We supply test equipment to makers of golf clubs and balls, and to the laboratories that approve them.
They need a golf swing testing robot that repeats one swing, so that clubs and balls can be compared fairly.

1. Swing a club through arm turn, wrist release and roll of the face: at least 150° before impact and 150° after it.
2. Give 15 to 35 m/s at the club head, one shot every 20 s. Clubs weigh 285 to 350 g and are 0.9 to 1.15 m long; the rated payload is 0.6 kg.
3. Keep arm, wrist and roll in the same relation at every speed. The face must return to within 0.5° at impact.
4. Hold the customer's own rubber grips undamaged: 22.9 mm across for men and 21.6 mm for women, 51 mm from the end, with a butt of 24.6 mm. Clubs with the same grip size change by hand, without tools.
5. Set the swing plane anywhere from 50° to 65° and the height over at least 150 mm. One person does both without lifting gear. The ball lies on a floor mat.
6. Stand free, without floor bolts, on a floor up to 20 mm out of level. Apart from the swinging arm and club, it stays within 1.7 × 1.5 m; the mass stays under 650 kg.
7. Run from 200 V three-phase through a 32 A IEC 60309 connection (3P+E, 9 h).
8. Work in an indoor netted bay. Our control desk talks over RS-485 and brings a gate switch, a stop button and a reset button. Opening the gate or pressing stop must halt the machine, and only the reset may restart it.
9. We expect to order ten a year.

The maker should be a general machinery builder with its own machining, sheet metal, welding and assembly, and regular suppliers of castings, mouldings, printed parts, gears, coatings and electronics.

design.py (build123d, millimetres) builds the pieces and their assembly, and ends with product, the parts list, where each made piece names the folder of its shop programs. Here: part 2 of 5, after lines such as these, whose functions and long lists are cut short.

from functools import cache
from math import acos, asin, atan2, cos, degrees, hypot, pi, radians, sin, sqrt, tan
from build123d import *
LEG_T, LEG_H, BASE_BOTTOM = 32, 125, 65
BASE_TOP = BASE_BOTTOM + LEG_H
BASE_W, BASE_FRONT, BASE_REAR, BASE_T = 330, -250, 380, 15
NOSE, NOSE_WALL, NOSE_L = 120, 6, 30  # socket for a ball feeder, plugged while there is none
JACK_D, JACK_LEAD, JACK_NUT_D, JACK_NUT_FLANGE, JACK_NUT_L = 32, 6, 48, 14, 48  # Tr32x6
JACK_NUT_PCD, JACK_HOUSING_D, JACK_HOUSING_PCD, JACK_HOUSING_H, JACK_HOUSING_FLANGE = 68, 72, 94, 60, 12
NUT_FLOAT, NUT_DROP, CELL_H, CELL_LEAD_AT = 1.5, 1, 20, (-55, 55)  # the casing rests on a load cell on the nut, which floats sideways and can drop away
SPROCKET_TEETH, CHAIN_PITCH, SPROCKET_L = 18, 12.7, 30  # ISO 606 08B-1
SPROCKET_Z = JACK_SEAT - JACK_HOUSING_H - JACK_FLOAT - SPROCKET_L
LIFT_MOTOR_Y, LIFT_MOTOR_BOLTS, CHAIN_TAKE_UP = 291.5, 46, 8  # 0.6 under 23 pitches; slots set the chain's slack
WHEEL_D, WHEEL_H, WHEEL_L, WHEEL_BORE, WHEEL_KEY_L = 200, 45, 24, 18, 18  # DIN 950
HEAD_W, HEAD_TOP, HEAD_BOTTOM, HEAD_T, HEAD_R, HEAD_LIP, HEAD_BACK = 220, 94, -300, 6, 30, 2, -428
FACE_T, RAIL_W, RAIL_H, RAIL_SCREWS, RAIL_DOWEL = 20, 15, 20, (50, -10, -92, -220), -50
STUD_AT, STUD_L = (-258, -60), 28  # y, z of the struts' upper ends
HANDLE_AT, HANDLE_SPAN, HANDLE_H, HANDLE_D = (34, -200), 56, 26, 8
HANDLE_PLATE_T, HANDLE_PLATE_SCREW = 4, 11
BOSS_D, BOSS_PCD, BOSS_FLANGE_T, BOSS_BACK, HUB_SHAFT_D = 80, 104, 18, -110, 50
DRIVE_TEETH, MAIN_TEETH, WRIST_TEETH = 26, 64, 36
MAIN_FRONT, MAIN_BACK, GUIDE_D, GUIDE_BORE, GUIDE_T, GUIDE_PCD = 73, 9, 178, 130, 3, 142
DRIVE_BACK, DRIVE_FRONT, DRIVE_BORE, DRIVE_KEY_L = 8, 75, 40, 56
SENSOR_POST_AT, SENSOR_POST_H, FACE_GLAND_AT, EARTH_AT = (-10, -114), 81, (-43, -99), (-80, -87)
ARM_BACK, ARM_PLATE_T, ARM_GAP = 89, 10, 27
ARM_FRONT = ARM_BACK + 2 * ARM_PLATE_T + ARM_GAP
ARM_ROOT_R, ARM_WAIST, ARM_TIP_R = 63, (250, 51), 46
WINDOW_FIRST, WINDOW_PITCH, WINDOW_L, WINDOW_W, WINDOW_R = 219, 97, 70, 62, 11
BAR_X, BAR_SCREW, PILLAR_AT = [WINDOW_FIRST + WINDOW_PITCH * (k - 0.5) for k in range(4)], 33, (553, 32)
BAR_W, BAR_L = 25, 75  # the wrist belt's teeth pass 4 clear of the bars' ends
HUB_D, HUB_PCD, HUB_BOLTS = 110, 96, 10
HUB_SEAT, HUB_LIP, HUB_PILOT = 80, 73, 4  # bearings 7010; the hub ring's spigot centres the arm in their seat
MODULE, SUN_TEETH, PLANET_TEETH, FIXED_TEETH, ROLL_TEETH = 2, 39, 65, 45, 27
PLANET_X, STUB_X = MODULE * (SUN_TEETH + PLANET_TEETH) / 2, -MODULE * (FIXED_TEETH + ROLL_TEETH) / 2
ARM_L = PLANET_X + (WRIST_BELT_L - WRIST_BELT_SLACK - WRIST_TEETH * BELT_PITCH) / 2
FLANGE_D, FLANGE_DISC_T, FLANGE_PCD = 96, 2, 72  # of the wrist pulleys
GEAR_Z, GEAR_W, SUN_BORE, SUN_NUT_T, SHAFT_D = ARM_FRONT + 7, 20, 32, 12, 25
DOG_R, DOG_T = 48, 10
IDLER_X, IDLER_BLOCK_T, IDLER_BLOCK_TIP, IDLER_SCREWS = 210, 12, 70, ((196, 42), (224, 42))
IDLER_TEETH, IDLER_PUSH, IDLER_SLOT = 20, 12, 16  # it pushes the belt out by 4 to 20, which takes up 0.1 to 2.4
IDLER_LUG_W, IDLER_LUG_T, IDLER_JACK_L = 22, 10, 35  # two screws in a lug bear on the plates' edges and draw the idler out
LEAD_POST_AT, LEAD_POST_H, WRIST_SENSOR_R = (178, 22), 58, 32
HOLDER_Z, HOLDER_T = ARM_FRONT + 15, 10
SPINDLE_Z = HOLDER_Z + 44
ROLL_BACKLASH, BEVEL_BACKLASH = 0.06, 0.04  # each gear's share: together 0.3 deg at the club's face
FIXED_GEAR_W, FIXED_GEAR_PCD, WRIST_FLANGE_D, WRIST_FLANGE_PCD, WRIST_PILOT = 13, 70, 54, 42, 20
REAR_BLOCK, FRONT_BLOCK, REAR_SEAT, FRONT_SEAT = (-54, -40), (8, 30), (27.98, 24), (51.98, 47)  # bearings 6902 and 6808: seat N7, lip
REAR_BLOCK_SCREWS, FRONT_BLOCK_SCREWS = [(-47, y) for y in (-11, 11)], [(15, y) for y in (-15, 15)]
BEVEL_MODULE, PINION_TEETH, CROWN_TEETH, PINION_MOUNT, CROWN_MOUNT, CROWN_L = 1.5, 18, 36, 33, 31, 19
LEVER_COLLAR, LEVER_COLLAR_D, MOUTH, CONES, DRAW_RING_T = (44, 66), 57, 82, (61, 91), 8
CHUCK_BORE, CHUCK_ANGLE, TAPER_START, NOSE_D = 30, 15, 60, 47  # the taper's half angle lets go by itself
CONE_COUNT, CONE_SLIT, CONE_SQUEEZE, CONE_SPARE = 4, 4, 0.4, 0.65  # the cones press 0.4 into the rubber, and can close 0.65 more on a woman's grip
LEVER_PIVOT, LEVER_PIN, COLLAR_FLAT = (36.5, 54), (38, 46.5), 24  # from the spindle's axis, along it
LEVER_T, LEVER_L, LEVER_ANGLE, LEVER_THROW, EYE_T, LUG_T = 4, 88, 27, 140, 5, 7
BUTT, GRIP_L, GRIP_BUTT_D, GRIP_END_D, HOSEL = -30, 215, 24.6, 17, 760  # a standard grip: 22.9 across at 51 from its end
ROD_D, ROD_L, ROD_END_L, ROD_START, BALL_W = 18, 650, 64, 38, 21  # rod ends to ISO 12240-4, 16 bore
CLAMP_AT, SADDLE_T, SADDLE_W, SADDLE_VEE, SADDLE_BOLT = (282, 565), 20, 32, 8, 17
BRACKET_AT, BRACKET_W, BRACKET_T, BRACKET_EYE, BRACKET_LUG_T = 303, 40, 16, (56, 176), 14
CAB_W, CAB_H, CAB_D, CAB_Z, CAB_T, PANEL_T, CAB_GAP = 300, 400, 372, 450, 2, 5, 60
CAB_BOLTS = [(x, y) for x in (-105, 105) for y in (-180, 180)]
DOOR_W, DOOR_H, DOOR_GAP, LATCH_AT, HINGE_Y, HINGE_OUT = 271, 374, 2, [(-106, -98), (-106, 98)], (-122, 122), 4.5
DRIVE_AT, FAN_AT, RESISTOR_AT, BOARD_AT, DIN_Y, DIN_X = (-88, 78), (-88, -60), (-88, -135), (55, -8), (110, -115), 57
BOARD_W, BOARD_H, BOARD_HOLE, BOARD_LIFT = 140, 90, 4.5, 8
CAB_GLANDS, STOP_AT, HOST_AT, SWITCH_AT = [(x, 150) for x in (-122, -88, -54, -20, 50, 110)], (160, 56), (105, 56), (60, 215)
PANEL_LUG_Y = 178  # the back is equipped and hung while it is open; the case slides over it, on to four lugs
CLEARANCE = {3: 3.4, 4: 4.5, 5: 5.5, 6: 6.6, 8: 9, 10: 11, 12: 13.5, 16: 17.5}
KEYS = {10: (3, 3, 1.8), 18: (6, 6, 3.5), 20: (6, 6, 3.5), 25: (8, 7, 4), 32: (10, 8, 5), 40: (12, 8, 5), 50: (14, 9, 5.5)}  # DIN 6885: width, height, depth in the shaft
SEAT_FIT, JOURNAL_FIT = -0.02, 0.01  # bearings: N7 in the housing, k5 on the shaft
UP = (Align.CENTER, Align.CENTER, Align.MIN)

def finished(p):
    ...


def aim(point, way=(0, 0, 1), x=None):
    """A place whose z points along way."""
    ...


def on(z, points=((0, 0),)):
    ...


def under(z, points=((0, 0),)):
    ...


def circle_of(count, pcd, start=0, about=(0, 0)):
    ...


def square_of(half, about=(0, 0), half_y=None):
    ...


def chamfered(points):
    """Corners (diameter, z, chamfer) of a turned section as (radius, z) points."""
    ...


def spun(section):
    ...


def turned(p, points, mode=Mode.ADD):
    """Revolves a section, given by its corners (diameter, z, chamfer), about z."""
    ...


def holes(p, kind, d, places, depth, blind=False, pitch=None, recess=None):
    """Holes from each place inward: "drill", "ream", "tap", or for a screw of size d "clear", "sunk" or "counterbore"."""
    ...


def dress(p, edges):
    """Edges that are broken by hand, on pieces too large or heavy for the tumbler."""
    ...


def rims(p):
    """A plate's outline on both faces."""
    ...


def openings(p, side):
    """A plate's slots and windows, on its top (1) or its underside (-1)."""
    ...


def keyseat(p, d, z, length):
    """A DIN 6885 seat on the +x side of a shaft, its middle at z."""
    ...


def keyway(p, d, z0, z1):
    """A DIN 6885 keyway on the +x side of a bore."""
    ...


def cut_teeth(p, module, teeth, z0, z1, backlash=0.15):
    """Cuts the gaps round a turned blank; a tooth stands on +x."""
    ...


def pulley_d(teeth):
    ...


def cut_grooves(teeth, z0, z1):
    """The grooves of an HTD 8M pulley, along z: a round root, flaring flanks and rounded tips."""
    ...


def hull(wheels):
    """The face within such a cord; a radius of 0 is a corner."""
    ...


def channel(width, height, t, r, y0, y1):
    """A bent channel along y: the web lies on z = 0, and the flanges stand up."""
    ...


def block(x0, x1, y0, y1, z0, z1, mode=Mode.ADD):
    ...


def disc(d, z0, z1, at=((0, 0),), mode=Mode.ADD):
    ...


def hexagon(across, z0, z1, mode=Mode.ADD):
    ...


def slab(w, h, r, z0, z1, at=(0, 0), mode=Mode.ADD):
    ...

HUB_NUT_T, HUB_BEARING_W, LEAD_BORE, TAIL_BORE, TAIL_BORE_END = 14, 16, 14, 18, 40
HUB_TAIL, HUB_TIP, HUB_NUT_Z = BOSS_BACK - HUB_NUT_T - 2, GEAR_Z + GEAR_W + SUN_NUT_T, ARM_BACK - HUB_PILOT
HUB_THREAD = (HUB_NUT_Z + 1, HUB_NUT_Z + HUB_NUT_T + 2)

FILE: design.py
def make_hub_shaft():
    d, (start, end), sun = HUB_SHAFT_D, HUB_THREAD, GEAR_Z + GEAR_W
    with BuildPart() as p:
        turned(p, [(TAIL_BORE, HUB_TAIL, 0.5), (d, HUB_TAIL, 1), (d, BOSS_BACK), (d - 2.5, BOSS_BACK), (d - 2.5, BOSS_BACK + 4), (d - 0.08, BOSS_BACK + 4), (d - 0.08, 0), (59, 0, 0.3), (59, MAIN_BACK, 0.3),
                   (d + JOURNAL_FIT, MAIN_BACK), (d + JOURNAL_FIT, start - 4), (d - 2.5, start - 4), (d - 2.5, start), (d, start), (d, end, 1), (42, end), (42, GEAR_Z, 0.5), (SUN_BORE, GEAR_Z),
                   (SUN_BORE, sun - 1, 0.5), (27.5, sun - 1), (27.5, sun + 2), (30, sun + 2), (30, HUB_TIP, 1), (LEAD_BORE, HUB_TIP, 1), (LEAD_BORE, TAIL_BORE_END + 0.7), (TAIL_BORE, TAIL_BORE_END)])
        keyseat(p, d, BOSS_BACK / 2, 56)
        keyseat(p, SUN_BORE, GEAR_Z + 9.5, 16)
    return finished(p)


def make_main_pulley():
    d, back, seat = pulley_d(MAIN_TEETH), MAIN_BACK - GUIDE_T, HUB_SEAT + SEAT_FIT
    with BuildPart() as p:
        turned(p, [(seat, back, 0.5), (GUIDE_BORE - 0.3, back, 0.5), (GUIDE_BORE - 0.3, MAIN_BACK), (d, MAIN_BACK), (d, MAIN_FRONT), (GUIDE_BORE - 0.3, MAIN_FRONT), (GUIDE_BORE - 0.3, MAIN_FRONT + 2, 0.5),
                   (HUB_D, MAIN_FRONT + 2), (HUB_D, ARM_BACK, 0.5), (seat, ARM_BACK, 0.5), (seat, HUB_NUT_Z - HUB_BEARING_W),
                   (HUB_LIP, HUB_NUT_Z - HUB_BEARING_W), (HUB_LIP, MAIN_BACK + HUB_BEARING_W), (seat, MAIN_BACK + HUB_BEARING_W)])
        holes(p, "tap", 6, on(ARM_BACK, circle_of(HUB_BOLTS, HUB_PCD, 18)), 17, blind=True)
        holes(p, "tap", 4, on(MAIN_FRONT, circle_of(6, GUIDE_PCD)) + under(MAIN_BACK, circle_of(6, GUIDE_PCD)), 11, blind=True)
        cut_grooves(MAIN_TEETH, MAIN_BACK, MAIN_FRONT)
    return finished(p)


def make_belt_guide():
    with BuildPart() as p:
        disc(GUIDE_D, 0, GUIDE_T)
        disc(GUIDE_BORE, 0, GUIDE_T, mode=Mode.SUBTRACT)
        disc(12, 0, GUIDE_T, [(GUIDE_D / 2, 0)], Mode.SUBTRACT)  # the home sensor's notch
        disc(CLEARANCE[4], 0, GUIDE_T, circle_of(6, GUIDE_PCD), Mode.SUBTRACT)
    return finished(p)


SENSOR_HEX, SENSOR_Z = 24, MAIN_FRONT + GUIDE_T / 2


def make_sensor_post():
    with BuildPart() as p:
        turned(p, [(0, 0), (42, 0, 0.5), (42, 6, 1), (28, 6), (28, SENSOR_POST_H, 2), (0, SENSOR_POST_H)])
        with BuildSketch(Plane.XY.offset(SENSOR_POST_H - 18)):
            Circle(15)
            RegularPolygon(SENSOR_HEX / 2, 6, major_radius=False, mode=Mode.SUBTRACT)
        extrude(amount=18, mode=Mode.SUBTRACT)
        holes(p, "tap", 10, under(0), 18, blind=True)
        holes(p, "tap", 8, [aim((0, SENSOR_HEX / 2, SENSOR_Z), (0, 1, 0))], SENSOR_HEX, pitch=1)
    return finished(p)


HANDLE_R = 10


def make_handle():
    with BuildPart() as p:
        with BuildLine(Plane.XZ) as path:
            FilletPolyline((-HANDLE_SPAN / 2, 0), (-HANDLE_SPAN / 2, HANDLE_H), (HANDLE_SPAN / 2, HANDLE_H), (HANDLE_SPAN / 2, 0), radius=HANDLE_R)
        with BuildSketch():
            with Locations((-HANDLE_SPAN / 2, 0)):
                Circle(HANDLE_D / 2)
        sweep(path=path.wire())
        holes(p, "tap", 5, under(0, [(s * HANDLE_SPAN / 2, 0) for s in (-1, 1)]), 10, blind=True)
    return finished(p)


def make_handle_plate():  # the handle is screwed to it on the bench, and it to the head from outside
    with BuildPart() as p:
        slab(HANDLE_SPAN + 16, 2 * HANDLE_PLATE_SCREW + 12, 6, 0, HANDLE_PLATE_T)
        holes(p, "clear", 5, on(HANDLE_PLATE_T, circle_of(2, 2 * HANDLE_PLATE_SCREW, 90)), HANDLE_PLATE_T)
        holes(p, "sunk", 5, under(0, circle_of(2, HANDLE_SPAN)), HANDLE_PLATE_T)
    return finished(p)


# ================================================================ arm
WRIST_BEARINGS = [(PLANET_X, 0), (ARM_L, 0)]
IDLER_D = pulley_d(IDLER_TEETH)
IDLER_Y = round((pulley_d(WRIST_TEETH) - IDLER_D) / 2 + IDLER_PUSH)
BAR_SCREWS = [(x, s * BAR_SCREW) for x in BAR_X for s in (-1, 1)]
PILLARS = [(PILLAR_AT[0], s * PILLAR_AT[1]) for s in (-1, 1)]
WRIST_SENSOR_AT, SEAT_DEPTH = (ARM_L - WRIST_SENSOR_R, 0), 9
PLATE_SEATS = [(at, d + SEAT_FIT, d - 4.5) for at, d in zip(WRIST_BEARINGS, (42, 47))]  # place, seat and lip of the bearings 6905 and 6005
WRIST_BACK, WRIST_FRONT = ARM_BACK + SEAT_DEPTH - 12, ARM_FRONT - SEAT_DEPTH + 12  # the wrist's bearings stand 3 proud, 41 apart
ARM_DOWELS = [(BAR_X[0], 0), (BAR_X[-1], 0)]  # through both plates, reamed in one clamping with the seats


def arm_plate(p, bore, notched=False):
    """The outer face is the top."""
    x, y = ARM_WAIST
    with BuildSketch() as outline:
        add(hull([(0, 0, ARM_ROOT_R), (PLANET_X, -ARM_ROOT_R, 0), (x, -y, 0), (ARM_L, 0, ARM_TIP_R), (x, y, 0), (PLANET_X, ARM_ROOT_R, 0)]))
        fillet([v for v in outline.vertices() if abs(v.X - PLANET_X) < 1 or abs(v.X - x) < 1], 300)
        with Locations(*[(WINDOW_FIRST + k * WINDOW_PITCH, 0) for k in range(4)]):
            RectangleRounded(WINDOW_L, WINDOW_W, WINDOW_R, mode=Mode.SUBTRACT)
        if notched:  # for the idler's stud, under its block
            with Locations((IDLER_X, IDLER_Y)):
                SlotCenterToCenter(IDLER_SLOT, 12, rotation=90, mode=Mode.SUBTRACT)
    extrude(outline.sketch, ARM_PLATE_T)
    disc(bore, 0, ARM_PLATE_T, mode=Mode.SUBTRACT)
    for at, seat, lip in PLATE_SEATS:
        add(Pos(*at) * spun(chamfered([(0, 0), (lip, 0), (lip, ARM_PLATE_T - SEAT_DEPTH), (seat, ARM_PLATE_T - SEAT_DEPTH), (seat, ARM_PLATE_T - 0.4), (seat + 0.8, ARM_PLATE_T), (0, ARM_PLATE_T)])), mode=Mode.SUBTRACT)
    holes(p, "clear", 6, on(ARM_PLATE_T, circle_of(HUB_BOLTS, HUB_PCD, 18)), ARM_PLATE_T)
    holes(p, "sunk", 5, on(ARM_PLATE_T, BAR_SCREWS + PILLARS), ARM_PLATE_T)
    holes(p, "ream", 5, on(ARM_PLATE_T, ARM_DOWELS), ARM_PLATE_T)


def make_arm_front():
    with BuildPart() as p:
        arm_plate(p, 46, notched=True)
        holes(p, "tap", 4, on(ARM_PLATE_T, circle_of(4, FIXED_GEAR_PCD, 45, (ARM_L, 0))), ARM_PLATE_T)
        holes(p, "tap", 5, on(ARM_PLATE_T, [*IDLER_SCREWS, LEAD_POST_AT]), ARM_PLATE_T)
    return finished(p)


def make_arm_rear():
    with BuildPart() as p:
        arm_plate(p, HUB_SEAT)
        holes(p, "tap", 8, on(ARM_PLATE_T, [WRIST_SENSOR_AT]), ARM_PLATE_T, pitch=1)
    return finished(p)


def make_hub_ring():
    spigot, end = HUB_SEAT - 0.1, 0.3 - ARM_PLATE_T - HUB_PILOT
    with BuildPart() as p:
        turned(p, [(HUB_LIP, end, 0.5), (spigot, end, 0.5), (spigot, 0), (HUB_D, 0, 0.5), (HUB_D, ARM_GAP, 0.5), (HUB_LIP, ARM_GAP, 0.5)])
        holes(p, "clear", 6, on(ARM_GAP, circle_of(HUB_BOLTS, HUB_PCD, 18)), ARM_GAP)
    return finished(p)


def make_cross_bar():
    with BuildPart() as p:
        slab(BAR_W, BAR_L, 8, 0, ARM_GAP)
        holes(p, "ream", 5, on(ARM_GAP), ARM_GAP)
        holes(p, "tap", 5, on(ARM_GAP, [(0, -BAR_SCREW), (0, BAR_SCREW)]), ARM_GAP)
        holes(p, "drill", 6, [aim((BAR_W / 2, LEAD_POST_AT[1], ARM_GAP / 2), (1, 0, 0))], BAR_W)  # for the sensor's lead
    return finished(p)


def make_arm_pillar():
    with BuildPart() as p:
        turned(p, [(0, 0), (11, 0, 0.3), (11, ARM_GAP, 0.3), (0, ARM_GAP)])
        holes(p, "tap", 5, on(ARM_GAP), ARM_GAP)
    return finished(p)


def gear_blank(p, teeth, bore, width):
    turned(p, [(bore, 0, 0.5), (MODULE * (teeth + 2), 0, 0.5), (MODULE * (teeth + 2), width, 0.5), (bore, width, 0.5)])


def make_sun_gear():
    with BuildPart() as p:
        gear_blank(p, SUN_TEETH, SUN_BORE, GEAR_W)
        keyway(p, SUN_BORE, 0, GEAR_W)
        cut_teeth(p, MODULE, SUN_TEETH, 0, GEAR_W)
    return finished(p)


def make_sun_nut():
    with BuildPart() as p:
        turned(p, [(30, 0, 0.5), (57, 0, 0.5), (57, SUN_NUT_T, 1.5), (30, SUN_NUT_T, 0.5)])
        holes(p, "drill", 5, on(SUN_NUT_T, circle_of(2, 44)), 6, blind=True)  # for a pin spanner
    return finished(p)


def make_planet_gear():
    with BuildPart() as p:
        gear_blank(p, PLANET_TEETH, SHAFT_D, GEAR_W)
        holes(p, "sunk", 8, under(0, [(DOG_R, 0)]), GEAR_W)
        keyway(p, SHAFT_D, 0, GEAR_W)
        cut_teeth(p, MODULE, PLANET_TEETH, 0, GEAR_W)
    return finished(p)


def make_drive_dog():
    with BuildPart() as p:
        with BuildSketch():
            add(hull([(0, 0, 21), (DOG_R, 0, 10)]))
        extrude(amount=DOG_T)
        holes(p, "ream", SHAFT_D, on(DOG_T), DOG_T)
        holes(p, "clear", 8, on(DOG_T, [(DOG_R, 0)]), DOG_T)
        keyway(p, SHAFT_D, 0, DOG_T)
    return finished(p)


ARM_MID, DOG_TOP = (ARM_BACK + ARM_FRONT) / 2, GEAR_Z + GEAR_W + DOG_T
DOG_KEY_Z, DOG_KEY_L = DOG_TOP - 0.3, 20  # one key drives dog and gear; its seat runs out at the shaft's end


def make_planet_shaft():
    with BuildPart() as p:
        turned(p, [(0, ARM_BACK + 0.3), (SHAFT_D + JOURNAL_FIT, ARM_BACK + 0.3, 0.5), (SHAFT_D + JOURNAL_FIT, DOG_TOP - 0.3, 0.5), (0, DOG_TOP - 0.3)])
        holes(p, "tap", 8, under(ARM_BACK + 0.3) + on(DOG_TOP - 0.3), 16, blind=True)
        keyseat(p, SHAFT_D, ARM_MID, 20)
        keyseat(p, SHAFT_D, DOG_KEY_Z - DOG_KEY_L + 12.5, 25)
    return finished(p)


def make_planet_spacer():
    with BuildPart() as p:
        turned(p, [(SHAFT_D + 0.1, 0, 0.3), (29, 0), (29, 1), (44, 1, 0.3), (44, GEAR_Z - ARM_FRONT, 0.3), (SHAFT_D + 0.1, GEAR_Z - ARM_FRONT, 0.3)])
    return finished(p)


WRIST_RIM = ARM_GAP / 2 - 1
WRIST_GROOVES, FLANGE_SCREWS = (1.5 - WRIST_RIM, WRIST_RIM - FLANGE_DISC_T), circle_of(3, FLANGE_PCD)


def make_wrist_pulley():  # the rear flange is its own, the front one is screwed on
    d, (low, high), hub = pulley_d(WRIST_TEETH), WRIST_GROOVES, ARM_GAP / 2 + ARM_PLATE_T - SEAT_DEPTH
    with BuildPart() as p:
        turned(p, [(SHAFT_D, -hub, 0.4), (30, -hub), (30, -WRIST_RIM), (FLANGE_D, -WRIST_RIM), (FLANGE_D, low, 0.5), (d, low), (d, high), (30, high), (30, hub), (SHAFT_D, hub, 0.4)])
        holes(p, "drill", 16, on(high, circle_of(6, 2 * WRIST_SENSOR_R - 4, 30)), high + WRIST_RIM)  # they lighten it, and the wrist sensor counts them
        holes(p, "tap", 3, on(high, FLANGE_SCREWS), 8, blind=True)
        keyway(p, SHAFT_D, -hub, hub)
        cut_grooves(WRIST_TEETH, low, high)
    return finished(p)


def make_pulley_flange():
    with BuildPart() as p:
        disc(FLANGE_D, 0, FLANGE_DISC_T)
        disc(33, 0, FLANGE_DISC_T, mode=Mode.SUBTRACT)
        holes(p, "sunk", 3, on(FLANGE_DISC_T, FLANGE_SCREWS), FLANGE_DISC_T)
    return finished(p)


IDLER_LUG_SCREWS = circle_of(2, 14, 0, (IDLER_X, IDLER_BLOCK_TIP))
IDLER_EDGE = ARM_ROOT_R - (ARM_ROOT_R - ARM_WAIST[1]) * (IDLER_X - 2 - PLANET_X) / (ARM_WAIST[0] - PLANET_X)  # where the screws' tips touch


def idler_jacks(y):
    return [aim((IDLER_X, y, z), (0, 1, 0)) for z in (ARM_BACK + ARM_PLATE_T / 2, ARM_FRONT - ARM_PLATE_T / 2)]


def make_idler_block():
    (x0, y), (x1, _) = IDLER_SCREWS
    low, high = y - IDLER_SLOT / 2, y + IDLER_SLOT / 2
    with BuildPart() as p:
        with BuildSketch():
            add(hull([(x0, low, 7), (IDLER_X, IDLER_Y, 9), (x1, low, 7), (x1, high, 7), (IDLER_X, IDLER_BLOCK_TIP, 12), (x0, high, 7)]))
            with Locations(*IDLER_SCREWS):
                SlotCenterToCenter(IDLER_SLOT, CLEARANCE[5], rotation=90, mode=Mode.SUBTRACT)
        extrude(amount=IDLER_BLOCK_T)
        holes(p, "tap", 8, on(IDLER_BLOCK_T, [(IDLER_X, IDLER_Y)]), IDLER_BLOCK_T)
        holes(p, "clear", 4, on(IDLER_BLOCK_T, IDLER_LUG_SCREWS), IDLER_BLOCK_T)
    return finished(p)


def make_idler_lug():
    """It hangs under the block's tip."""
    outer = IDLER_BLOCK_TIP + IDLER_LUG_T / 2
    with BuildPart() as p:
        block(IDLER_X - IDLER_LUG_W / 2, IDLER_X + IDLER_LUG_W / 2, outer - IDLER_LUG_T, outer, ARM_BACK, ARM_FRONT)
        holes(p, "tap", 4, on(ARM_FRONT, IDLER_LUG_SCREWS), 10, blind=True)
        holes(p, "tap", 5, idler_jacks(outer), IDLER_LUG_T)
    return finished(p)


def make_lead_post():
    with BuildPart() as p:
        turned(p, [(0, -7), (5, -7, 0.5), (5, -1.8), (3.8, -1.8), (3.8, 0), (11, 0), (11, LEAD_POST_H - 14), (16, LEAD_POST_H - 14, 0.5), (16, LEAD_POST_H, 1), (0, LEAD_POST_H)])
        holes(p, "drill", 6, [aim((8, 0, LEAD_POST_H - 7), (1, 0, 0))], 16)
    return finished(p)


# ================================================================ holder and chuck
WRIST_DOWELS = circle_of(4, WRIST_FLANGE_PCD, 45)[1:3]  # reamed through holder plate and flange while they are screwed together; the two stay a marked pair


def make_wrist_shaft():
    flange = WRIST_FRONT + 1
    with BuildPart() as p:
        turned(p, [(0, WRIST_BACK + 0.3), (SHAFT_D + JOURNAL_FIT, WRIST_BACK + 0.3, 0.5), (SHAFT_D + JOURNAL_FIT, WRIST_FRONT), (31, WRIST_FRONT), (31, flange), (WRIST_FLANGE_D, flange, 0.3), (WRIST_FLANGE_D, HOLDER_Z, 0.3),
                   (WRIST_PILOT - 0.03, HOLDER_Z), (WRIST_PILOT - 0.03, HOLDER_Z + 6, 0.5), (0, HOLDER_Z + 6)])
        holes(p, "tap", 8, under(WRIST_BACK + 0.3), 16, blind=True)
        holes(p, "counterbore", 5, under(flange, circle_of(4, WRIST_FLANGE_PCD)), HOLDER_Z - flange, recess=5.5)
        holes(p, "ream", 5, on(HOLDER_Z, WRIST_DOWELS), HOLDER_Z - flange)
        keyseat(p, SHAFT_D, ARM_MID, 20)
    return finished(p)


def make_fixed_gear():
    with BuildPart() as p:
        gear_blank(p, FIXED_TEETH, WRIST_FLANGE_D + 2, FIXED_GEAR_W)
        holes(p, "sunk", 4, on(FIXED_GEAR_W, circle_of(4, FIXED_GEAR_PCD, 45)), FIXED_GEAR_W)
        cut_teeth(p, MODULE, FIXED_TEETH, 0, FIXED_GEAR_W, ROLL_BACKLASH)
    return finished(p)


ROLL_GEAR_Z, ROLL_GEAR_W = ARM_FRONT + 3, 10
STUB_FLANGE_D, STUB_FLANGE_T, STUB_RECESS, STUB_NECK, ROLL_SCREWS = 40, 5, 3, 19, circle_of(4, 32, 45)
STUB_JOURNAL, STUB_SEAT = 17, 25.99  # bearings F6803; seat M7, for their thin rings


def make_roll_gear():
    tip, bore, recess = MODULE * (ROLL_TEETH + 2), STUB_NECK + 0.1, STUB_FLANGE_D + 0.5
    with BuildPart() as p:
        turned(p, [(recess, 0), (tip, 0, 0.5), (tip, ROLL_GEAR_W, 0.5), (bore, ROLL_GEAR_W), (bore, STUB_RECESS), (recess, STUB_RECESS)])
        holes(p, "sunk", 4, on(ROLL_GEAR_W, ROLL_SCREWS), ROLL_GEAR_W - STUB_RECESS)
        cut_teeth(p, MODULE, ROLL_TEETH, 0, ROLL_GEAR_W, ROLL_BACKLASH)
    return finished(p)


PINION_Z, PINION_L = SPINDLE_Z - PINION_MOUNT, 13


def make_stub_shaft():
    face, top, journal = ROLL_GEAR_Z + STUB_RECESS, PINION_Z + PINION_L - 0.3, STUB_JOURNAL + JOURNAL_FIT
    with BuildPart() as p:
        turned(p, [(0, face - STUB_FLANGE_T), (STUB_FLANGE_D, face - STUB_FLANGE_T, 0.5), (STUB_FLANGE_D, face, 0.5), (STUB_NECK, face), (STUB_NECK, HOLDER_Z - 1), (journal, HOLDER_Z - 1),
                   (journal, PINION_Z - 0.3, 0.4), (10 + JOURNAL_FIT, PINION_Z - 0.3), (10 + JOURNAL_FIT, top, 0.4), (0, top)])
        holes(p, "tap", 4, on(top), 9, blind=True)
        holes(p, "tap", 4, on(face, ROLL_SCREWS), STUB_FLANGE_T)
        keyseat(p, 10, PINION_Z + 6, 8)
    return finished(p)


def make_stub_spacer():  # between the inner rings, so that the pinion's screw doesn't load the balls
    with BuildPart() as p:
        turned(p, [(STUB_JOURNAL + 0.1, 0), (STUB_NECK, 0), (STUB_NECK, HOLDER_T - 8), (STUB_JOURNAL + 0.1, HOLDER_T - 8)])
    return finished(p)


def make_holder_plate():
    with BuildPart() as p:
        with BuildSketch():
            add(hull([(STUB_X, 0, 19), (FRONT_BLOCK[1] - 7, -22, 8), (FRONT_BLOCK[1] - 7, 22, 8)]))
        extrude(amount=HOLDER_T)
        holes(p, "ream", WRIST_PILOT, under(0), HOLDER_T)
        holes(p, "ream", STUB_SEAT, under(0, [(STUB_X, 0)]), HOLDER_T)
        holes(p, "ream", 5, on(HOLDER_T, WRIST_DOWELS), HOLDER_T)
        holes(p, "tap", 5, under(0, circle_of(4, WRIST_FLANGE_PCD)), HOLDER_T)
        holes(p, "sunk", 5, under(0, REAR_BLOCK_SCREWS + FRONT_BLOCK_SCREWS), HOLDER_T)
    return finished(p)


BLOCK_H = SPINDLE_Z - HOLDER_Z - HOLDER_T


def bearing_block(p, d, foot, length, seat, lip, screws):
    """A ring on a foot, drawn with its bearing's seat on top."""
    with BuildSketch() as outline:
        Circle(d / 2)
        Rectangle(foot, BLOCK_H, align=(Align.CENTER, Align.MAX))
        fillet([v for v in outline.vertices() if -BLOCK_H + 1 < v.Y < -1], 6)
    extrude(outline.sketch, length)
    add(spun(chamfered([(0, 0), (lip, 0), (lip, length - 7), (seat, length - 7), (seat, length - 0.4), (seat + 0.8, length), (0, length)])), mode=Mode.SUBTRACT)
    holes(p, "tap", 5, [aim((x, -BLOCK_H, z), (0, -1, 0)) for x, z in screws], 8, blind=True)


def make_front_block():
    with BuildPart() as p:
        bearing_block(p, 59, 44, FRONT_BLOCK[1] - FRONT_BLOCK[0], *FRONT_SEAT, [(y, x - FRONT_BLOCK[0]) for x, y in FRONT_BLOCK_SCREWS])
    return finished(p)


def make_rear_block():
    with BuildPart() as p:
        bearing_block(p, 44, 34, REAR_BLOCK[1] - REAR_BLOCK[0], *REAR_SEAT, [(y, REAR_BLOCK[1] - x) for x, y in REAR_BLOCK_SCREWS])
    return finished(p)


CROWN_BACK, COLLAR_SEAT = STUB_X - CROWN_MOUNT, 43
CROWN_HUB, CROWN_SCREW_Z, TAIL_FLAT, TAIL_FLAT_L, BORE_FLOOR = 38, 6, 7, 8, BUTT - 3


def taper_d(z):
    return CHUCK_BORE + 2 * tan(radians(CHUCK_ANGLE)) * (z - TAPER_START)


def grip_d(z):
    return GRIP_BUTT_D + (GRIP_END_D - GRIP_BUTT_D) * (z - BUTT) / GRIP_L


CONE_TURNS = [360 * (k + 0.5) / CONE_COUNT for k in range(CONE_COUNT)]
CONE_KEY_Z, CONE_KEY_D, CONE_KEY_R = 77.5, 2.5, 20.4  # a dog screw keys each cone against twist; its thread ends at this radius


def make_spindle():
    tail, seat, body = CROWN_BACK + 0.3, REAR_BLOCK[0] + 7, REAR_BLOCK[1] + 1
    with BuildPart() as p:
        turned(p, [(0, tail), (15 + JOURNAL_FIT, tail, 0.5), (15 + JOURNAL_FIT, seat), (19, seat), (19, body), (39.5, body, 1), (39.5, FRONT_BLOCK[1] - 9), (40 + JOURNAL_FIT, FRONT_BLOCK[1] - 8), (40 + JOURNAL_FIT, FRONT_BLOCK[1]), (COLLAR_SEAT, FRONT_BLOCK[1], 0.3),
                   (COLLAR_SEAT, LEVER_COLLAR[1]), (NOSE_D, LEVER_COLLAR[1]), (NOSE_D, MOUTH, 0.5), (taper_d(MOUTH), MOUTH), (CHUCK_BORE, TAPER_START), (CHUCK_BORE, BORE_FLOOR), (0, BORE_FLOOR)])
        with Locations((0, 0, CROWN_BACK + CROWN_SCREW_Z)), PolarLocations(TAIL_FLAT + 1, 2):  # flats for the crown's screws
            Box(2, 15, TAIL_FLAT_L, mode=Mode.SUBTRACT)
        holes(p, "tap", 5, under(tail), 12, blind=True)
        holes(p, "tap", 4, [Rot(0, 0, turn) * aim((NOSE_D / 2, 0, CONE_KEY_Z), (1, 0, 0)) for turn in CONE_TURNS], 5)
    return finished(p)


def make_butt_cup():  # its cone centres the grip's end, and takes the club's moment with the split cones
    def seat(z):
        return GRIP_BUTT_D + 0.6 * (z - BUTT - 1)

    rim = BORE_FLOOR + 10
    with BuildPart() as p:
        turned(p, [(seat(BORE_FLOOR), BORE_FLOOR), (CHUCK_BORE - 0.1, BORE_FLOOR, 0.5), (CHUCK_BORE - 0.1, rim), (seat(rim), rim)])
    return finished(p)


def make_spindle_spacer():  # faced at assembly to set the bevel pair's backlash
    length = REAR_BLOCK[0] - CROWN_BACK - CROWN_L
    with BuildPart() as p:
        turned(p, [(15.1, 0, 0.3), (19, 0, 0.3), (19, length, 0.3), (15.1, length, 0.3)])
    return finished(p)


LEVER_Y = EYE_T / 2 + 0.2  # the eye bolt lies in the middle, between the lever and its link; a lug stands on each side
LUG_Y0, LUG_TOP = LEVER_Y + LEVER_T + 0.2, LEVER_PIVOT[0] + 6


def make_lever_collar():
    length, r = LEVER_COLLAR[1] - LEVER_COLLAR[0], LEVER_COLLAR_D / 2
    with BuildPart() as p:
        with BuildSketch() as outline:
            Circle(r)
            RectangleRounded(2 * LUG_TOP, 2 * (LUG_Y0 + LUG_T), 2)
            fillet([v for v in outline.vertices() if abs(hypot(v.X, v.Y) - r) < 0.01], 6.5)
        extrude(outline.sketch, length)
        p.blank = p.part
        with PolarLocations(COLLAR_FLAT, 2):
            Box(LUG_TOP, 2 * LUG_Y0, length, align=(Align.MIN, Align.CENTER, Align.MIN), mode=Mode.SUBTRACT)
        holes(p, "ream", COLLAR_SEAT, on(length), length)
        holes(p, "tap", 6, [aim((x, y, LEVER_PIVOT[1] - LEVER_COLLAR[0]), (0, y, 0)) for x, y in square_of(LEVER_PIVOT[0], half_y=LUG_Y0 + LUG_T)], LUG_T)
        holes(p, "tap", 5, [aim((0, s * r, length / 2), (0, s, 0)) for s in (-1, 1)], 8)
    return finished(p)


CONE_SCREW, CONE_THREAD, CONE_WAY, CONE_WAY_END = 17, 5, 14, 80.5  # the screw's radius and length; the floor and the end of the way for the dog
SPRING_AT, SPRING_SEAT, SPRING_D, SPRING_WIRE, SPRING_FREE = (16, 86.5), 5, 5, 0.4, 22  # in each slit, as in a drill chuck

SPRING_L = CONE_SLIT + 2 * SPRING_SEAT + sqrt(2) * CONE_SPARE
SPRING_SEATS = [Rot(0, 0, 45 * s) * aim((SPRING_AT[0], -s * CONE_SLIT / 2, SPRING_AT[1]), (0, s, 0)) for s in (-1, 1)]


def make_grip_cone():
    """A quarter, about +x. It is turned as it closes on the thinnest grip, so that it bears on its middle and its edges never bind."""
    def bore(z):
        return grip_d(z) - 2 * (CONE_SQUEEZE + CONE_SPARE)

    def back(z):
        return taper_d(z) - 2 * CONE_SPARE

    z0, z1 = CONES
    with BuildPart() as p:
        turned(p, [(bore(z0), z0, 1), (back(z0), z0), (back(z1 - 5), z1 - 5), (back(z1 - 5), z1, 0.3), (bore(z1) + 4.6, z1), (bore(z1 - 4), z1 - 4)])
        for s in (-1, 1):
            split(bisect_by=Plane((0, 0, 0), z_dir=(1, s, 0)).offset(CONE_SLIT / 2))
        with BuildSketch(Plane.YZ.offset(CONE_WAY)):
            SlotCenterPoint((0, (z0 + CONE_WAY_END) / 2), (0, CONE_WAY_END), CONE_KEY_D + 0.1)
        extrude(amount=10, mode=Mode.SUBTRACT)
        holes(p, "tap", 3, on(z1, [(CONE_SCREW, 0)]), CONE_THREAD + 1, blind=True)
        holes(p, "drill", SPRING_D + 0.2, SPRING_SEATS, SPRING_SEAT)
    return finished(p)


def make_cone_spring():  # four of them hold the cones open against the taper
    with BuildPart() as p:
        turned(p, [(SPRING_D - 2 * SPRING_WIRE, 0), (SPRING_D, 0), (SPRING_D, SPRING_L), (SPRING_D - 2 * SPRING_WIRE, SPRING_L)])
    return finished(p)


ROD_SLOT, BALL_SEAT = 4.4, 5
BALL_Z = CONES[1] + DRAW_RING_T + sqrt(BALL_SEAT**2 - (ROD_SLOT / 2) ** 2)  # the middle of the draw nut's seat, for a man's grip; for a woman's the nuts go in 3.5 turns
RELEASE_Z = CONES[1] - BALL_SEAT  # a second nut pushes the cones out again
RING_SLOTS = [*zip(circle_of(2, 2 * LEVER_PIN[0] - 5), circle_of(2, 2 * LEVER_PIN[0])),
              *zip(*(circle_of(CONE_COUNT, 2 * (CONE_SCREW + out), CONE_TURNS[0]) for out in (-0.2, 4.6)))]  # the rods swing, and the cones open, in these


def make_draw_ring():
    with BuildPart() as p:
        with BuildSketch():
            add(hull([(LEVER_PIN[0], 0, 6.5), (0, 0, 30), (-LEVER_PIN[0], 0, 6.5), (0, 0, 30)]))
            Circle(GRIP_BUTT_D / 2 + 0.9, mode=Mode.SUBTRACT)
        extrude(amount=DRAW_RING_T)
        p.blank = p.part
        with BuildSketch():
            for a, b in RING_SLOTS:
                SlotCenterPoint((Vector(a) + Vector(b)) / 2, b, ROD_SLOT)
        extrude(amount=DRAW_RING_T, mode=Mode.SUBTRACT)
    return finished(p)


LEVER_CRANK = (LEVER_PIN[1] - LEVER_PIVOT[1], LEVER_PIN[0] - LEVER_PIVOT[0])


def toggle_plate(p, outline):
    """About its pivot; x along the club."""
    extrude(outline, LEVER_T)
    holes(p, "ream", 4.1, on(LEVER_T), LEVER_T)
    holes(p, "ream", 3.98, on(LEVER_T, [LEVER_CRANK]), LEVER_T)


def make_toggle_lever():
    """Closed, the crank pin is past dead centre and the heel lies on the collar."""
    heel, tip = COLLAR_FLAT - LEVER_PIVOT[0], (LEVER_L * cos(radians(LEVER_ANGLE)), LEVER_L * sin(radians(LEVER_ANGLE)))
    with BuildPart() as p:
        toggle_plate(p, hull([(*LEVER_CRANK, 4.3), (9, heel + 3, 3), (21, -1, -5), (*tip, 2.5), (2, 11.5, -5)]))
    return finished(p)


def make_toggle_link():  # it carries the crank pin's other end
    with BuildPart() as p:
        toggle_plate(p, hull([(*LEVER_CRANK, 4.3), (0, 0, 5)]))
    return finished(p)


# ================================================================ struts
ROD_THREAD = 40


def make_strut_rod():
    with BuildPart() as p:
        turned(p, [(0, 0), (16, 0, 1), (16, ROD_THREAD), (13, ROD_THREAD), (13, ROD_THREAD + 4), (ROD_D, ROD_THREAD + 4, 0.5), (ROD_D, ROD_L, 1), (0, ROD_L)])
    return finished(p)


def make_strut_saddle():
    """The vee lies on top, along y."""
    with BuildPart() as p:
        with BuildSketch():
            add(hull([(SADDLE_BOLT, 0, 12), (4, SADDLE_W / 2 - 8, 8), (-4, SADDLE_W / 2 - 8, 8), (-SADDLE_BOLT, 0, 12), (-4, 8 - SADDLE_W / 2, 8), (4, 8 - SADDLE_W / 2, 8)]))
        extrude(amount=SADDLE_T)
        holes(p, "clear", 10, on(SADDLE_T, circle_of(2, 2 * SADDLE_BOLT)), SADDLE_T)
        with BuildSketch(Plane.XZ):
            Polygon((0, SADDLE_T - SADDLE_VEE), (SADDLE_VEE, SADDLE_T), (-SADDLE_VEE, SADDLE_T), align=None)
        extrude(amount=SADDLE_W, both=True, mode=Mode.SUBTRACT)
    return finished(p)


STUD_HEX, STUD_TAIL, STUD_TIP = 27, -HEAD_T - 13, STUD_L + BALL_W + 18


def make_strut_stud():
    with BuildPart() as p:
        turned(p, [(0, STUD_TAIL), (16, STUD_TAIL, 1), (16, -4), (13, -4), (13, 0), (31, 0, 1.5), (31, STUD_L - 4, 1.5), (20, STUD_L - 4), (20, STUD_L), (16, STUD_L), (16, STUD_TIP, 1), (0, STUD_TIP)])
        with BuildSketch():
            Circle(17)
            RegularPolygon(STUD_HEX / 2, 6, major_radius=False, mode=Mode.SUBTRACT)
        extrude(amount=STUD_L - 4, mode=Mode.SUBTRACT)
    return finished(p)


BRACKET_JAW, JAW_T, HOOK_T, HOOK_LIP = BASE_BOTTOM - 10, 14, 12, 9


def make_strut_bracket():
    """A clamp that hooks over the leg: x points forward from the leg's middle, y up from the floor."""
    back, face = -LEG_T / 2 - 0.3, LEG_T / 2
    front, top = face + BRACKET_T, BASE_TOP + HOOK_T
    with BuildPart() as p:
        with BuildSketch(Plane.XY.offset(-BRACKET_W / 2)) as hook:
            with BuildLine():
                Polyline((back - HOOK_LIP, BASE_TOP - HOOK_LIP), (back, BASE_TOP - HOOK_LIP), (back, BASE_TOP), (face, BASE_TOP), (face, BRACKET_JAW), (back, BRACKET_JAW), (back, BRACKET_JAW - JAW_T),
                         (front, BRACKET_JAW - JAW_T), (front, top), (back - HOOK_LIP, top), close=True)
            make_face()
        extrude(hook.sketch, BRACKET_W)
        with BuildSketch(Plane.XY.offset(-BRACKET_LUG_T / 2)) as lug:
            add(hook.sketch_local)
            add(hull([(front, top, 0), (front, BRACKET_EYE[1] - 26, 0), (*BRACKET_EYE, 16)]))
            fillet([v for v in lug.vertices() if abs(v.Y - BRACKET_EYE[1] + 26) < 0.1], 10)
        extrude(lug.sketch, BRACKET_LUG_T)
        holes(p, "drill", 7, on(BRACKET_W / 2, [(face - 2, BASE_TOP - 2), (back + 2, BASE_TOP - 2), (face - 2, BRACKET_JAW + 2)]), BRACKET_W)  # reliefs for the leg's corners
        holes(p, "drill", 16.2, on(BRACKET_LUG_T / 2, [BRACKET_EYE]), BRACKET_LUG_T)
        holes(p, "tap", 10, [aim((0, BRACKET_JAW - JAW_T, 0), (0, -1, 0))], JAW_T)
    return finished(p)


# ================================================================ cabinet
CAB_IN_W, CAB_IN_H = CAB_W - 2 * CAB_T - 0.2, CAB_H - 2 * CAB_T - 0.2


PANEL_LUG_Z = PANEL_T + RAIL_W / 2


def case_half():
    """y runs from the back to the door."""
    channel(CAB_W, CAB_H / 2, CAB_T, CAB_T, 0, CAB_D)
    with Locations(aim((0, PANEL_LUG_Z, CAB_H / 2 - PANEL_LUG_Y), (1, 0, 0))):
        Cylinder(CLEARANCE[5] / 2, CAB_W, mode=Mode.SUBTRACT)


def case_rims(p):
    """Both ends, inside and outside; the seam between the halves is welded."""
    ends = p.edges().group_by(Axis.Y)
    return [edge for edge in ends[0] + ends[-1] if edge.center().Z < CAB_H / 2 - 1]


def make_cabinet_hood():
    """The upper half, upside down."""
    with BuildPart() as p:
        case_half()
        dress(p, case_rims(p))
    return finished(p)


def make_cabinet_tray():
    with BuildPart() as p:
        case_half()
        disc(20.4, 0, CAB_T, [(-x, y) for x, y in CAB_GLANDS], Mode.SUBTRACT)
        for d, (height, y) in ((22.4, STOP_AT), (20.4, HOST_AT), (22.4, SWITCH_AT)):
            with Locations(aim((CAB_W / 2, y, height), (-1, 0, 0))):
                Cylinder(d / 2, CAB_T, align=UP, mode=Mode.SUBTRACT)
        with BuildSketch():  # the air inlet
            with Locations((0, 270)), GridLocations(70, 12, 3, 7):
                SlotOverall(56, 5)
        extrude(amount=CAB_T, mode=Mode.SUBTRACT)
        dress(p, case_rims(p) + openings(p, -1))
    return finished(p)


DRIVE_SCREWS, FAN_SCREWS = square_of(36, DRIVE_AT, 78), square_of(35.75, FAN_AT)
RESISTOR_SCREWS = [(RESISTOR_AT[0] + s * 48, RESISTOR_AT[1]) for s in (-1, 1)]
DIN_SCREWS = [(DIN_X + s * 70, y) for y in DIN_Y for s in (-1, 1)]
BOARD_SCREWS = square_of(BOARD_W / 2 - BOARD_HOLE, (0, 0), BOARD_H / 2 - BOARD_HOLE)
BOARD_POSTS = [(BOARD_AT[0] + x, BOARD_AT[1] + y) for x, y in BOARD_SCREWS]
EARTH_BAR_AT, EARTH_BAR_SCREWS, EARTH_WAYS = (20, -180), 84, range(-24, 25, 12)
EARTH_STUDS = circle_of(2, EARTH_BAR_SCREWS, 0, EARTH_BAR_AT)


def make_cabinet_back():
    with BuildPart() as p:
        slab(CAB_IN_W - 0.8, CAB_IN_H - 0.8, CAB_T, 0, PANEL_T)
        disc(CLEARANCE[8], 0, PANEL_T, CAB_BOLTS, Mode.SUBTRACT)
        with BuildSketch():
            for k in range(-3, 4):
                with Locations((FAN_AT[0], FAN_AT[1] + 10 * k)):
                    SlotOverall(round(2 * sqrt(37**2 - (10 * k) ** 2)), 6)
        extrude(amount=PANEL_T, mode=Mode.SUBTRACT)
        holes(p, "tap", 5, on(PANEL_T, DRIVE_SCREWS + EARTH_STUDS), PANEL_T)
        holes(p, "tap", 4, on(PANEL_T, FAN_SCREWS + RESISTOR_SCREWS + DIN_SCREWS), PANEL_T)
        holes(p, "tap", 3, on(PANEL_T, BOARD_POSTS), PANEL_T)
        dress(p, rims(p) + openings(p, -1))
    return finished(p)


def make_door_frame():
    with BuildPart() as p:
        slab(CAB_IN_W, CAB_IN_H, CAB_T, 0, CAB_T)
        slab(DOOR_W + 2 * DOOR_GAP, DOOR_H + 2 * DOOR_GAP, 3, 0, CAB_T, mode=Mode.SUBTRACT)
    return finished(p)


REBATE, REBATE_T, GASKET_T, GASKET_FREE = 8, 3, 2, 3  # the gasket: squeezed, and as cut


def door_opening(t):
    """The way in, with a lug for each knob."""
    with BuildSketch() as opening:
        RectangleRounded(DOOR_W - 2 * REBATE, DOOR_H - 2 * REBATE, 3)
        with Locations(*[(x - 15, y) for x, y in LATCH_AT]):
            SlotCenterToCenter(30, 22, mode=Mode.SUBTRACT)
    extrude(opening.sketch, t, mode=Mode.SUBTRACT)


def make_door_rebate():
    with BuildPart() as p:
        slab(CAB_IN_W - 6, CAB_IN_H - 6, CAB_T, 0, REBATE_T)
        door_opening(REBATE_T)
        disc(8, 0, REBATE_T, LATCH_AT, Mode.SUBTRACT)
    return finished(p)


def make_door_gasket():
    with BuildPart() as p:
        slab(DOOR_W + 2 * DOOR_GAP - 0.6, DOOR_H + 2 * DOOR_GAP - 0.6, 3, 0, GASKET_FREE)
        door_opening(GASKET_FREE)
        disc(8, 0, GASKET_FREE, LATCH_AT, Mode.SUBTRACT)
    return finished(p)


def make_door():
    with BuildPart() as p:
        slab(DOOR_W, DOOR_H, 2, 0, CAB_T)
        disc(8, 0, CAB_T, LATCH_AT, Mode.SUBTRACT)
    return finished(p)


CORD_LUG_W, CORD_LUG_H, CORD_LUG_T, CORD_HOLE, CORD_X, CORD_D, CORD_L = 24, 42, 4, (14, 32), (-60, 0), 4, 256  # a cord ends the door's swing


def make_cord_lug():
    with BuildPart() as p:
        with BuildSketch() as outline:
            Rectangle(CORD_LUG_W, CORD_LUG_H, align=Align.MIN)
            fillet(outline.vertices().sort_by_distance((CORD_LUG_W, CORD_LUG_H, 0))[0], 8)
            with Locations(CORD_HOLE):
                Circle(5, mode=Mode.SUBTRACT)
        extrude(amount=CORD_LUG_T)
    return finished(p)


def make_interface_board():
    with BuildPart() as p:
        block(-BOARD_W / 2, BOARD_W / 2, -BOARD_H / 2, BOARD_H / 2, 0, 1.6)
        disc(3.2, 0, 1.6, BOARD_SCREWS, Mode.SUBTRACT)
    return finished(p)


# ================================================================ standard parts
HEX_ACROSS = {4: 7, 5: 8, 6: 10, 8: 13, 10: 16, 12: 18, 16: 24, 20: 30}
BEARINGS = {"6205": (25, 33.6, 52, 15), "6905": (25, 30.3, 42, 9), "6005": (25, 32, 47, 12), "6902": (15, 19.2, 28, 7), "6808": (40, 43.8, 52, 7), "7010": (50, 60, 80, 16), "F6803": (17, 20, 26, 5)}  # bore, inner ring, outside, width


def shank(d, length):
    return [(0, -length), (d, -length, min(0.12 * d, 0.6)), (d, 0)]


def chamfered_hexagon(across, z0, z1, bore=0):
    edge = across * 0.077
    add(spun(chamfered([(bore, z0), (across * 1.155, z0, edge), (across * 1.155, z1, edge), (bore, z1)])) & Solid.extrude(Face(Wire.make_polygon([(x, y, z0) for x, y in circle_of(6, across * 1.1547)])), (0, 0, z1 - z0)))


@cache
def cap_screw(d, length):
    head = {3: 5.5, 4: 7, 5: 8.5, 6: 10, 8: 13, 10: 16, 12: 18}[d]
    with BuildPart() as p:
        turned(p, [*shank(d, length), (head, 0), (head, d, 0.09 * d), (0, d)])
        hexagon({3: 2.5, 4: 3, 5: 4, 6: 5, 8: 6, 10: 8, 12: 10}[d], 0.45 * d, d, Mode.SUBTRACT)
    return p.part


@cache
def sunk_screw(d, length):
    with BuildPart() as p:
        turned(p, [*shank(d, length)[:2], (d, -0.62 * d), (2.24 * d, 0), (0, 0)])
        hexagon({3: 2, 4: 2.5, 5: 3, 6: 4, 8: 5, 10: 6}[d], -0.44 * d, 0, Mode.SUBTRACT)
    return p.part


@cache
def hex_bolt(d, length):
    with BuildPart() as p:
        turned(p, [*shank(d, length), (0, 0)])
        chamfered_hexagon(HEX_ACROSS[d], 0, {5: 3.5, 8: 5.3, 10: 6.4, 12: 7.5, 16: 10}[d])
    return p.part


@cache
def set_screw(d, length):
    with BuildPart() as p:
        turned(p, [*shank(d, length), (0, 0)])
        hexagon(d / 2, -0.47 * d, 0, Mode.SUBTRACT)
    return p.part


@cache
def nut(d, height=None, across=None):
    with BuildPart() as p:
        chamfered_hexagon(across or HEX_ACROSS[d], 0, height or {4: 3.2, 6: 5.2, 8: 6.8, 10: 8.4, 12: 10.8, 16: 14.8}[d], d)
    return p.part


@cache
def insert_nut(d):
    """With its locking insert."""
    body, height, collar = {8: (6.8, 9.2, 12.2), 12: (10.8, 14.4, 17)}[d]
    with BuildPart() as p:
        add(nut(d))
        turned(p, [(d, body), (collar, body), (collar, height, 0.11 * d), (d, height)])
    return p.part


@cache
def ring(bore, outside, width):
    with BuildPart() as p:
        turned(p, [(bore, 0), (outside, 0), (outside, width), (bore, width)])
    return p.part


def inner_ring(size):
    bore, outside, _, width = BEARINGS[size]
    return ring(bore, outside, width)


@cache
def outer_ring(size):
    """With its balls and seals; a flange lies at z = 0."""
    _, inner, outside, width = BEARINGS[size]
    land, flange = outside - 0.35 * (outside - inner), [(outside + 2, 0), (outside + 2, 1), (outside, 1)] if size[0] == "F" else [(outside, 0)]
    with BuildPart() as p:
        turned(p, [(inner + 0.2, 0.3), (land, 0.3), (land, 0), *flange, (outside, width), (land, width), (land, width - 0.3), (inner + 0.2, width - 0.3)])
    return p.part


@cache
def key(d, length):
    """As it lies in the seat of a shaft along z."""
    w, h, deep = KEYS[d]
    with BuildPart() as p:
        with BuildSketch(Plane.YZ.offset(d / 2 - deep)):
            SlotOverall(length, w, rotation=90)
        extrude(amount=h)
    return p.part


def make_dog_key():
    """Its square end lies at z = 0."""
    with BuildPart() as p:
        add(key(SHAFT_D, 2 * DOG_KEY_L))
        split(bisect_by=Plane.XY, keep=Keep.BOTTOM)
    return p.part


def make_lock_nut():
    with BuildPart() as p:
        turned(p, [(HUB_SHAFT_D, 0), (61, 0), (70, 2.5), (70, HUB_NUT_T), (HUB_SHAFT_D, HUB_NUT_T)])
        with PolarLocations(35, 4):
            Box(5, 6, HUB_NUT_T, align=UP, mode=Mode.SUBTRACT)
    return p.part


@cache
def dowel(d, length):
    with BuildPart() as p:
        turned(p, [(0, 0), (d, 0, min(0.1 * d, 0.6)), (d, length, min(0.1 * d, 0.6)), (0, length)])
    return p.part


@cache
def gland(d, bore):
    with BuildPart() as p:
        turned(p, [(bore, -9), (d, -9), (d, 0), (d + 2, 0), (d + 2, d * 0.9), (d - 2, d * 1.1), (bore, d * 1.1)])
        chamfered_hexagon(d + 4, 0, 4, d)
    return p.part


@cache
def proximity_switch(d, length):
    """Its face is at z = 0."""
    with BuildPart() as p:
        turned(p, [(0, 0), (d, 0, 0.4), (d, length - 4), (d - 2, length - 4), (d - 2, length), (0, length)])
    return p.part


# ================================================================ bought units of the lift and the tilt
SPROCKET_R, SPROCKET_PLATE, CHAIN_Z = CHAIN_PITCH / 2 / sin(pi / SPROCKET_TEETH), 7.2, 9


def make_sprocket():
    with BuildPart() as p:
        disc(2 * SPROCKET_R + 6, CHAIN_Z - SPROCKET_PLATE / 2, CHAIN_Z + SPROCKET_PLATE / 2)
        disc(8.8, 0, SPROCKET_L, circle_of(SPROCKET_TEETH, 2 * SPROCKET_R), Mode.SUBTRACT)
        turned(p, [(0, 0), (2 * SPROCKET_R - 12, 0), (2 * SPROCKET_R - 12, SPROCKET_L - 4), (33, SPROCKET_L - 4), (33, SPROCKET_L), (0, SPROCKET_L)])
        disc(20, 0, SPROCKET_L, mode=Mode.SUBTRACT)
        keyway(p, 20, 0, SPROCKET_L)
    return p.part


def make_chain():  # the links' plates are drawn as two bands
    with BuildPart() as p:
        for side in (-1, 1):
            with BuildSketch(Plane.XY.offset(side * (SPROCKET_PLATE / 2 + 0.2))):
                for r, mode in ((SPROCKET_R + 6, Mode.ADD), (SPROCKET_R - 6, Mode.SUBTRACT)):
                    add(hull([(0, 0, r), (0, LIFT_MOTOR_Y, r)]), mode=mode)
            extrude(amount=side * 2.5)
        disc(8.5, -SPROCKET_PLATE / 2 - 0.2, SPROCKET_PLATE / 2 + 0.2, [(s * SPROCKET_R, CHAIN_PITCH * k) for s in (-1, 1) for k in range(3, 21)])
    return p.part


def make_lift_motor():
    with BuildPart() as p:
        slab(110, 110, 8, 0, 12)
        disc(40, -BASE_T, 0)
        slab(76, 104, 20, 12, 95)
        disc(108, 95, 260)
        disc(58, 260, 300)  # its encoder
        block(50, 88, -35, 35, 150, 220)
        disc(CLEARANCE[8], 0, 12, square_of(LIFT_MOTOR_BOLTS), Mode.SUBTRACT)
        disc(25.1, -BASE_T, 60, mode=Mode.SUBTRACT)
    return p.part


def make_lift_motor_shaft():
    end = SPROCKET_Z - BASE_TOP
    with BuildPart() as p:
        turned(p, [(0, end + 0.5), (20, end + 0.5, 0.5), (20, end + SPROCKET_L), (25, end + SPROCKET_L), (25, 59.9), (0, 59.9)])
        holes(p, "tap", 8, under(end + 0.5), 18, blind=True)
        keyseat(p, 20, end + 14.5, 22)
    return p.part


def make_load_cell():
    with BuildPart() as p:
        turned(p, [(JACK_NUT_D + 4, 0), (88, 0, 1), (88, CELL_H, 1), (JACK_NUT_D + 4, CELL_H)])
        disc(10.4, 0, CELL_H, circle_of(4, JACK_NUT_PCD), Mode.SUBTRACT)
    return p.part


def make_jack_nut_screw():
    """About its shoulder's end."""
    shoulder = CELL_H + JACK_NUT_FLANGE + NUT_DROP
    with BuildPart() as p:
        turned(p, [*shank(8, 13), (10, 0), (10, shoulder), (16, shoulder), (16, shoulder + 7, 0.7), (0, shoulder + 7)])
        hexagon(5, shoulder + 3, shoulder + 7, Mode.SUBTRACT)
    return p.part


KNOB_STUD = 44


def make_lock_knob():
    """The stud's tip is at z = 0."""
    with BuildPart() as p:
        with BuildSketch(Plane.XY.offset(KNOB_STUD + 2)):
            Circle(21)
            with PolarLocations(24.5, 6):
                Circle(8, mode=Mode.SUBTRACT)
        extrude(amount=14)
        add(spun(chamfered([(0, 0), (43, 0), (43, KNOB_STUD + 16, 4), (0, KNOB_STUD + 16)])), mode=Mode.INTERSECT)
        turned(p, [(0, 0), (10, 0, 1), (10, KNOB_STUD - 9), (18, KNOB_STUD - 9), (21, KNOB_STUD + 2), (0, KNOB_STUD + 2)])
    return p.part


def make_handwheel():
    rim, rim_z = WHEEL_D / 2 - 11, WHEEL_H - 11
    with BuildPart() as p:
        disc(38, 0, WHEEL_L)
        with Locations((0, 0, rim_z)):
            Torus(rim, 11)
        with BuildSketch(Plane.XZ) as side:
            Polygon((14, 6), (rim, rim_z - 4), (rim, rim_z + 4), (14, 16), align=None)
        spoke = extrude(side.sketch, 7, both=True, mode=Mode.PRIVATE)
        add([Rot(0, 0, a) * spoke for a in (60, 180, 300)])
        disc(WHEEL_BORE, 0, WHEEL_L, mode=Mode.SUBTRACT)
        keyway(p, WHEEL_BORE, 0, WHEEL_L)
    return p.part


def make_nose_plug():
    """About the tube's end."""
    inner = NOSE - 2 * NOSE_WALL
    with BuildPart() as p:
        slab(NOSE, NOSE, 2 * NOSE_WALL, 0, 5)
        slab(inner - 4, inner - 4, NOSE_WALL, -22, 0)
        for z in (-6, -12, -18):  # its ribs are 110 across and fold back in the tube; they are drawn as they sit
            slab(inner + 0.1, inner + 0.1, NOSE_WALL + 0.05, z - 1, z)
        slab(inner - 10, inner - 10, NOSE_WALL, -22, 2, mode=Mode.SUBTRACT)
    return p.part


CLIP_T, CLIP_LOOP = 1.5, (15, 7.5)


def make_cable_clip():
    """The mains cable runs along y."""
    with BuildPart() as p:
        block(-6, CLIP_LOOP[0], -6, 6, 0, CLIP_T)
        with Locations(aim((CLIP_LOOP[0], 0, CLIP_LOOP[1] + 0.1), (0, 1, 0))):
            Cylinder(CLIP_LOOP[1], 12)
            Cylinder(CLIP_LOOP[1] - CLIP_T + 0.1, 12, mode=Mode.SUBTRACT)
        disc(CLEARANCE[5], 0, CLIP_T, mode=Mode.SUBTRACT)
    return p.part


CRADLE_H, CRADLE_SEAT, TIE_W, TIE_T, TIE_Z = 9, 4, 7.6, 1.4, 6.8
BUNDLE = {"brake": (8.7, 12.2, 6), "tilt": (12.3, 16.2, 4), "home": (8.3, 17.4, 4), "lower": (4.9, 21.6, 4), "load": (0.3, 23.3, 4), "upper": (-4.4, 22, 4), "wrist": (-8.4, 19.1, 4),
          "encoder": (-10, 13.2, 8), "power": (0, 15.2, 12)}  # in a tie: across, out from the wall, diameter


def make_tie_cradle():
    """The cables run along y."""
    with BuildPart() as p:
        block(-8, 8, -11, 11, 0, CRADLE_H)
        block(-8, 8, -TIE_W / 2 - 0.2, TIE_W / 2 + 0.2, TIE_Z - TIE_T - 0.4, TIE_Z, Mode.SUBTRACT)
        disc(11.6, CRADLE_SEAT, CRADLE_H, mode=Mode.SUBTRACT)
        holes(p, "sunk", 5, on(CRADLE_SEAT), CRADLE_SEAT)
    return p.part


def make_cable_tie():
    outer = [(-8, TIE_Z + 0.5, 0.5), (8, TIE_Z + 0.5, 0.5), *[(x, z, d / 2 + 0.3) for name, (x, z, d) in BUNDLE.items() if name not in ("power", "home")]]
    with BuildPart() as p:
        with BuildSketch(Plane.XZ):
            add(hull([(x, z, r + TIE_T) for x, z, r in outer]))
            with Locations((0, 28.5)):
                Rectangle(9, 6)  # its head
            add(hull(outer), mode=Mode.SUBTRACT)
        extrude(amount=TIE_W / 2, both=True)
    return p.part


# ================================================================ bought units of the swing
GEARHEAD_SPLIT, GEARHEAD_KEY_Z = -95, (DRIVE_BACK + DRIVE_FRONT) / 2
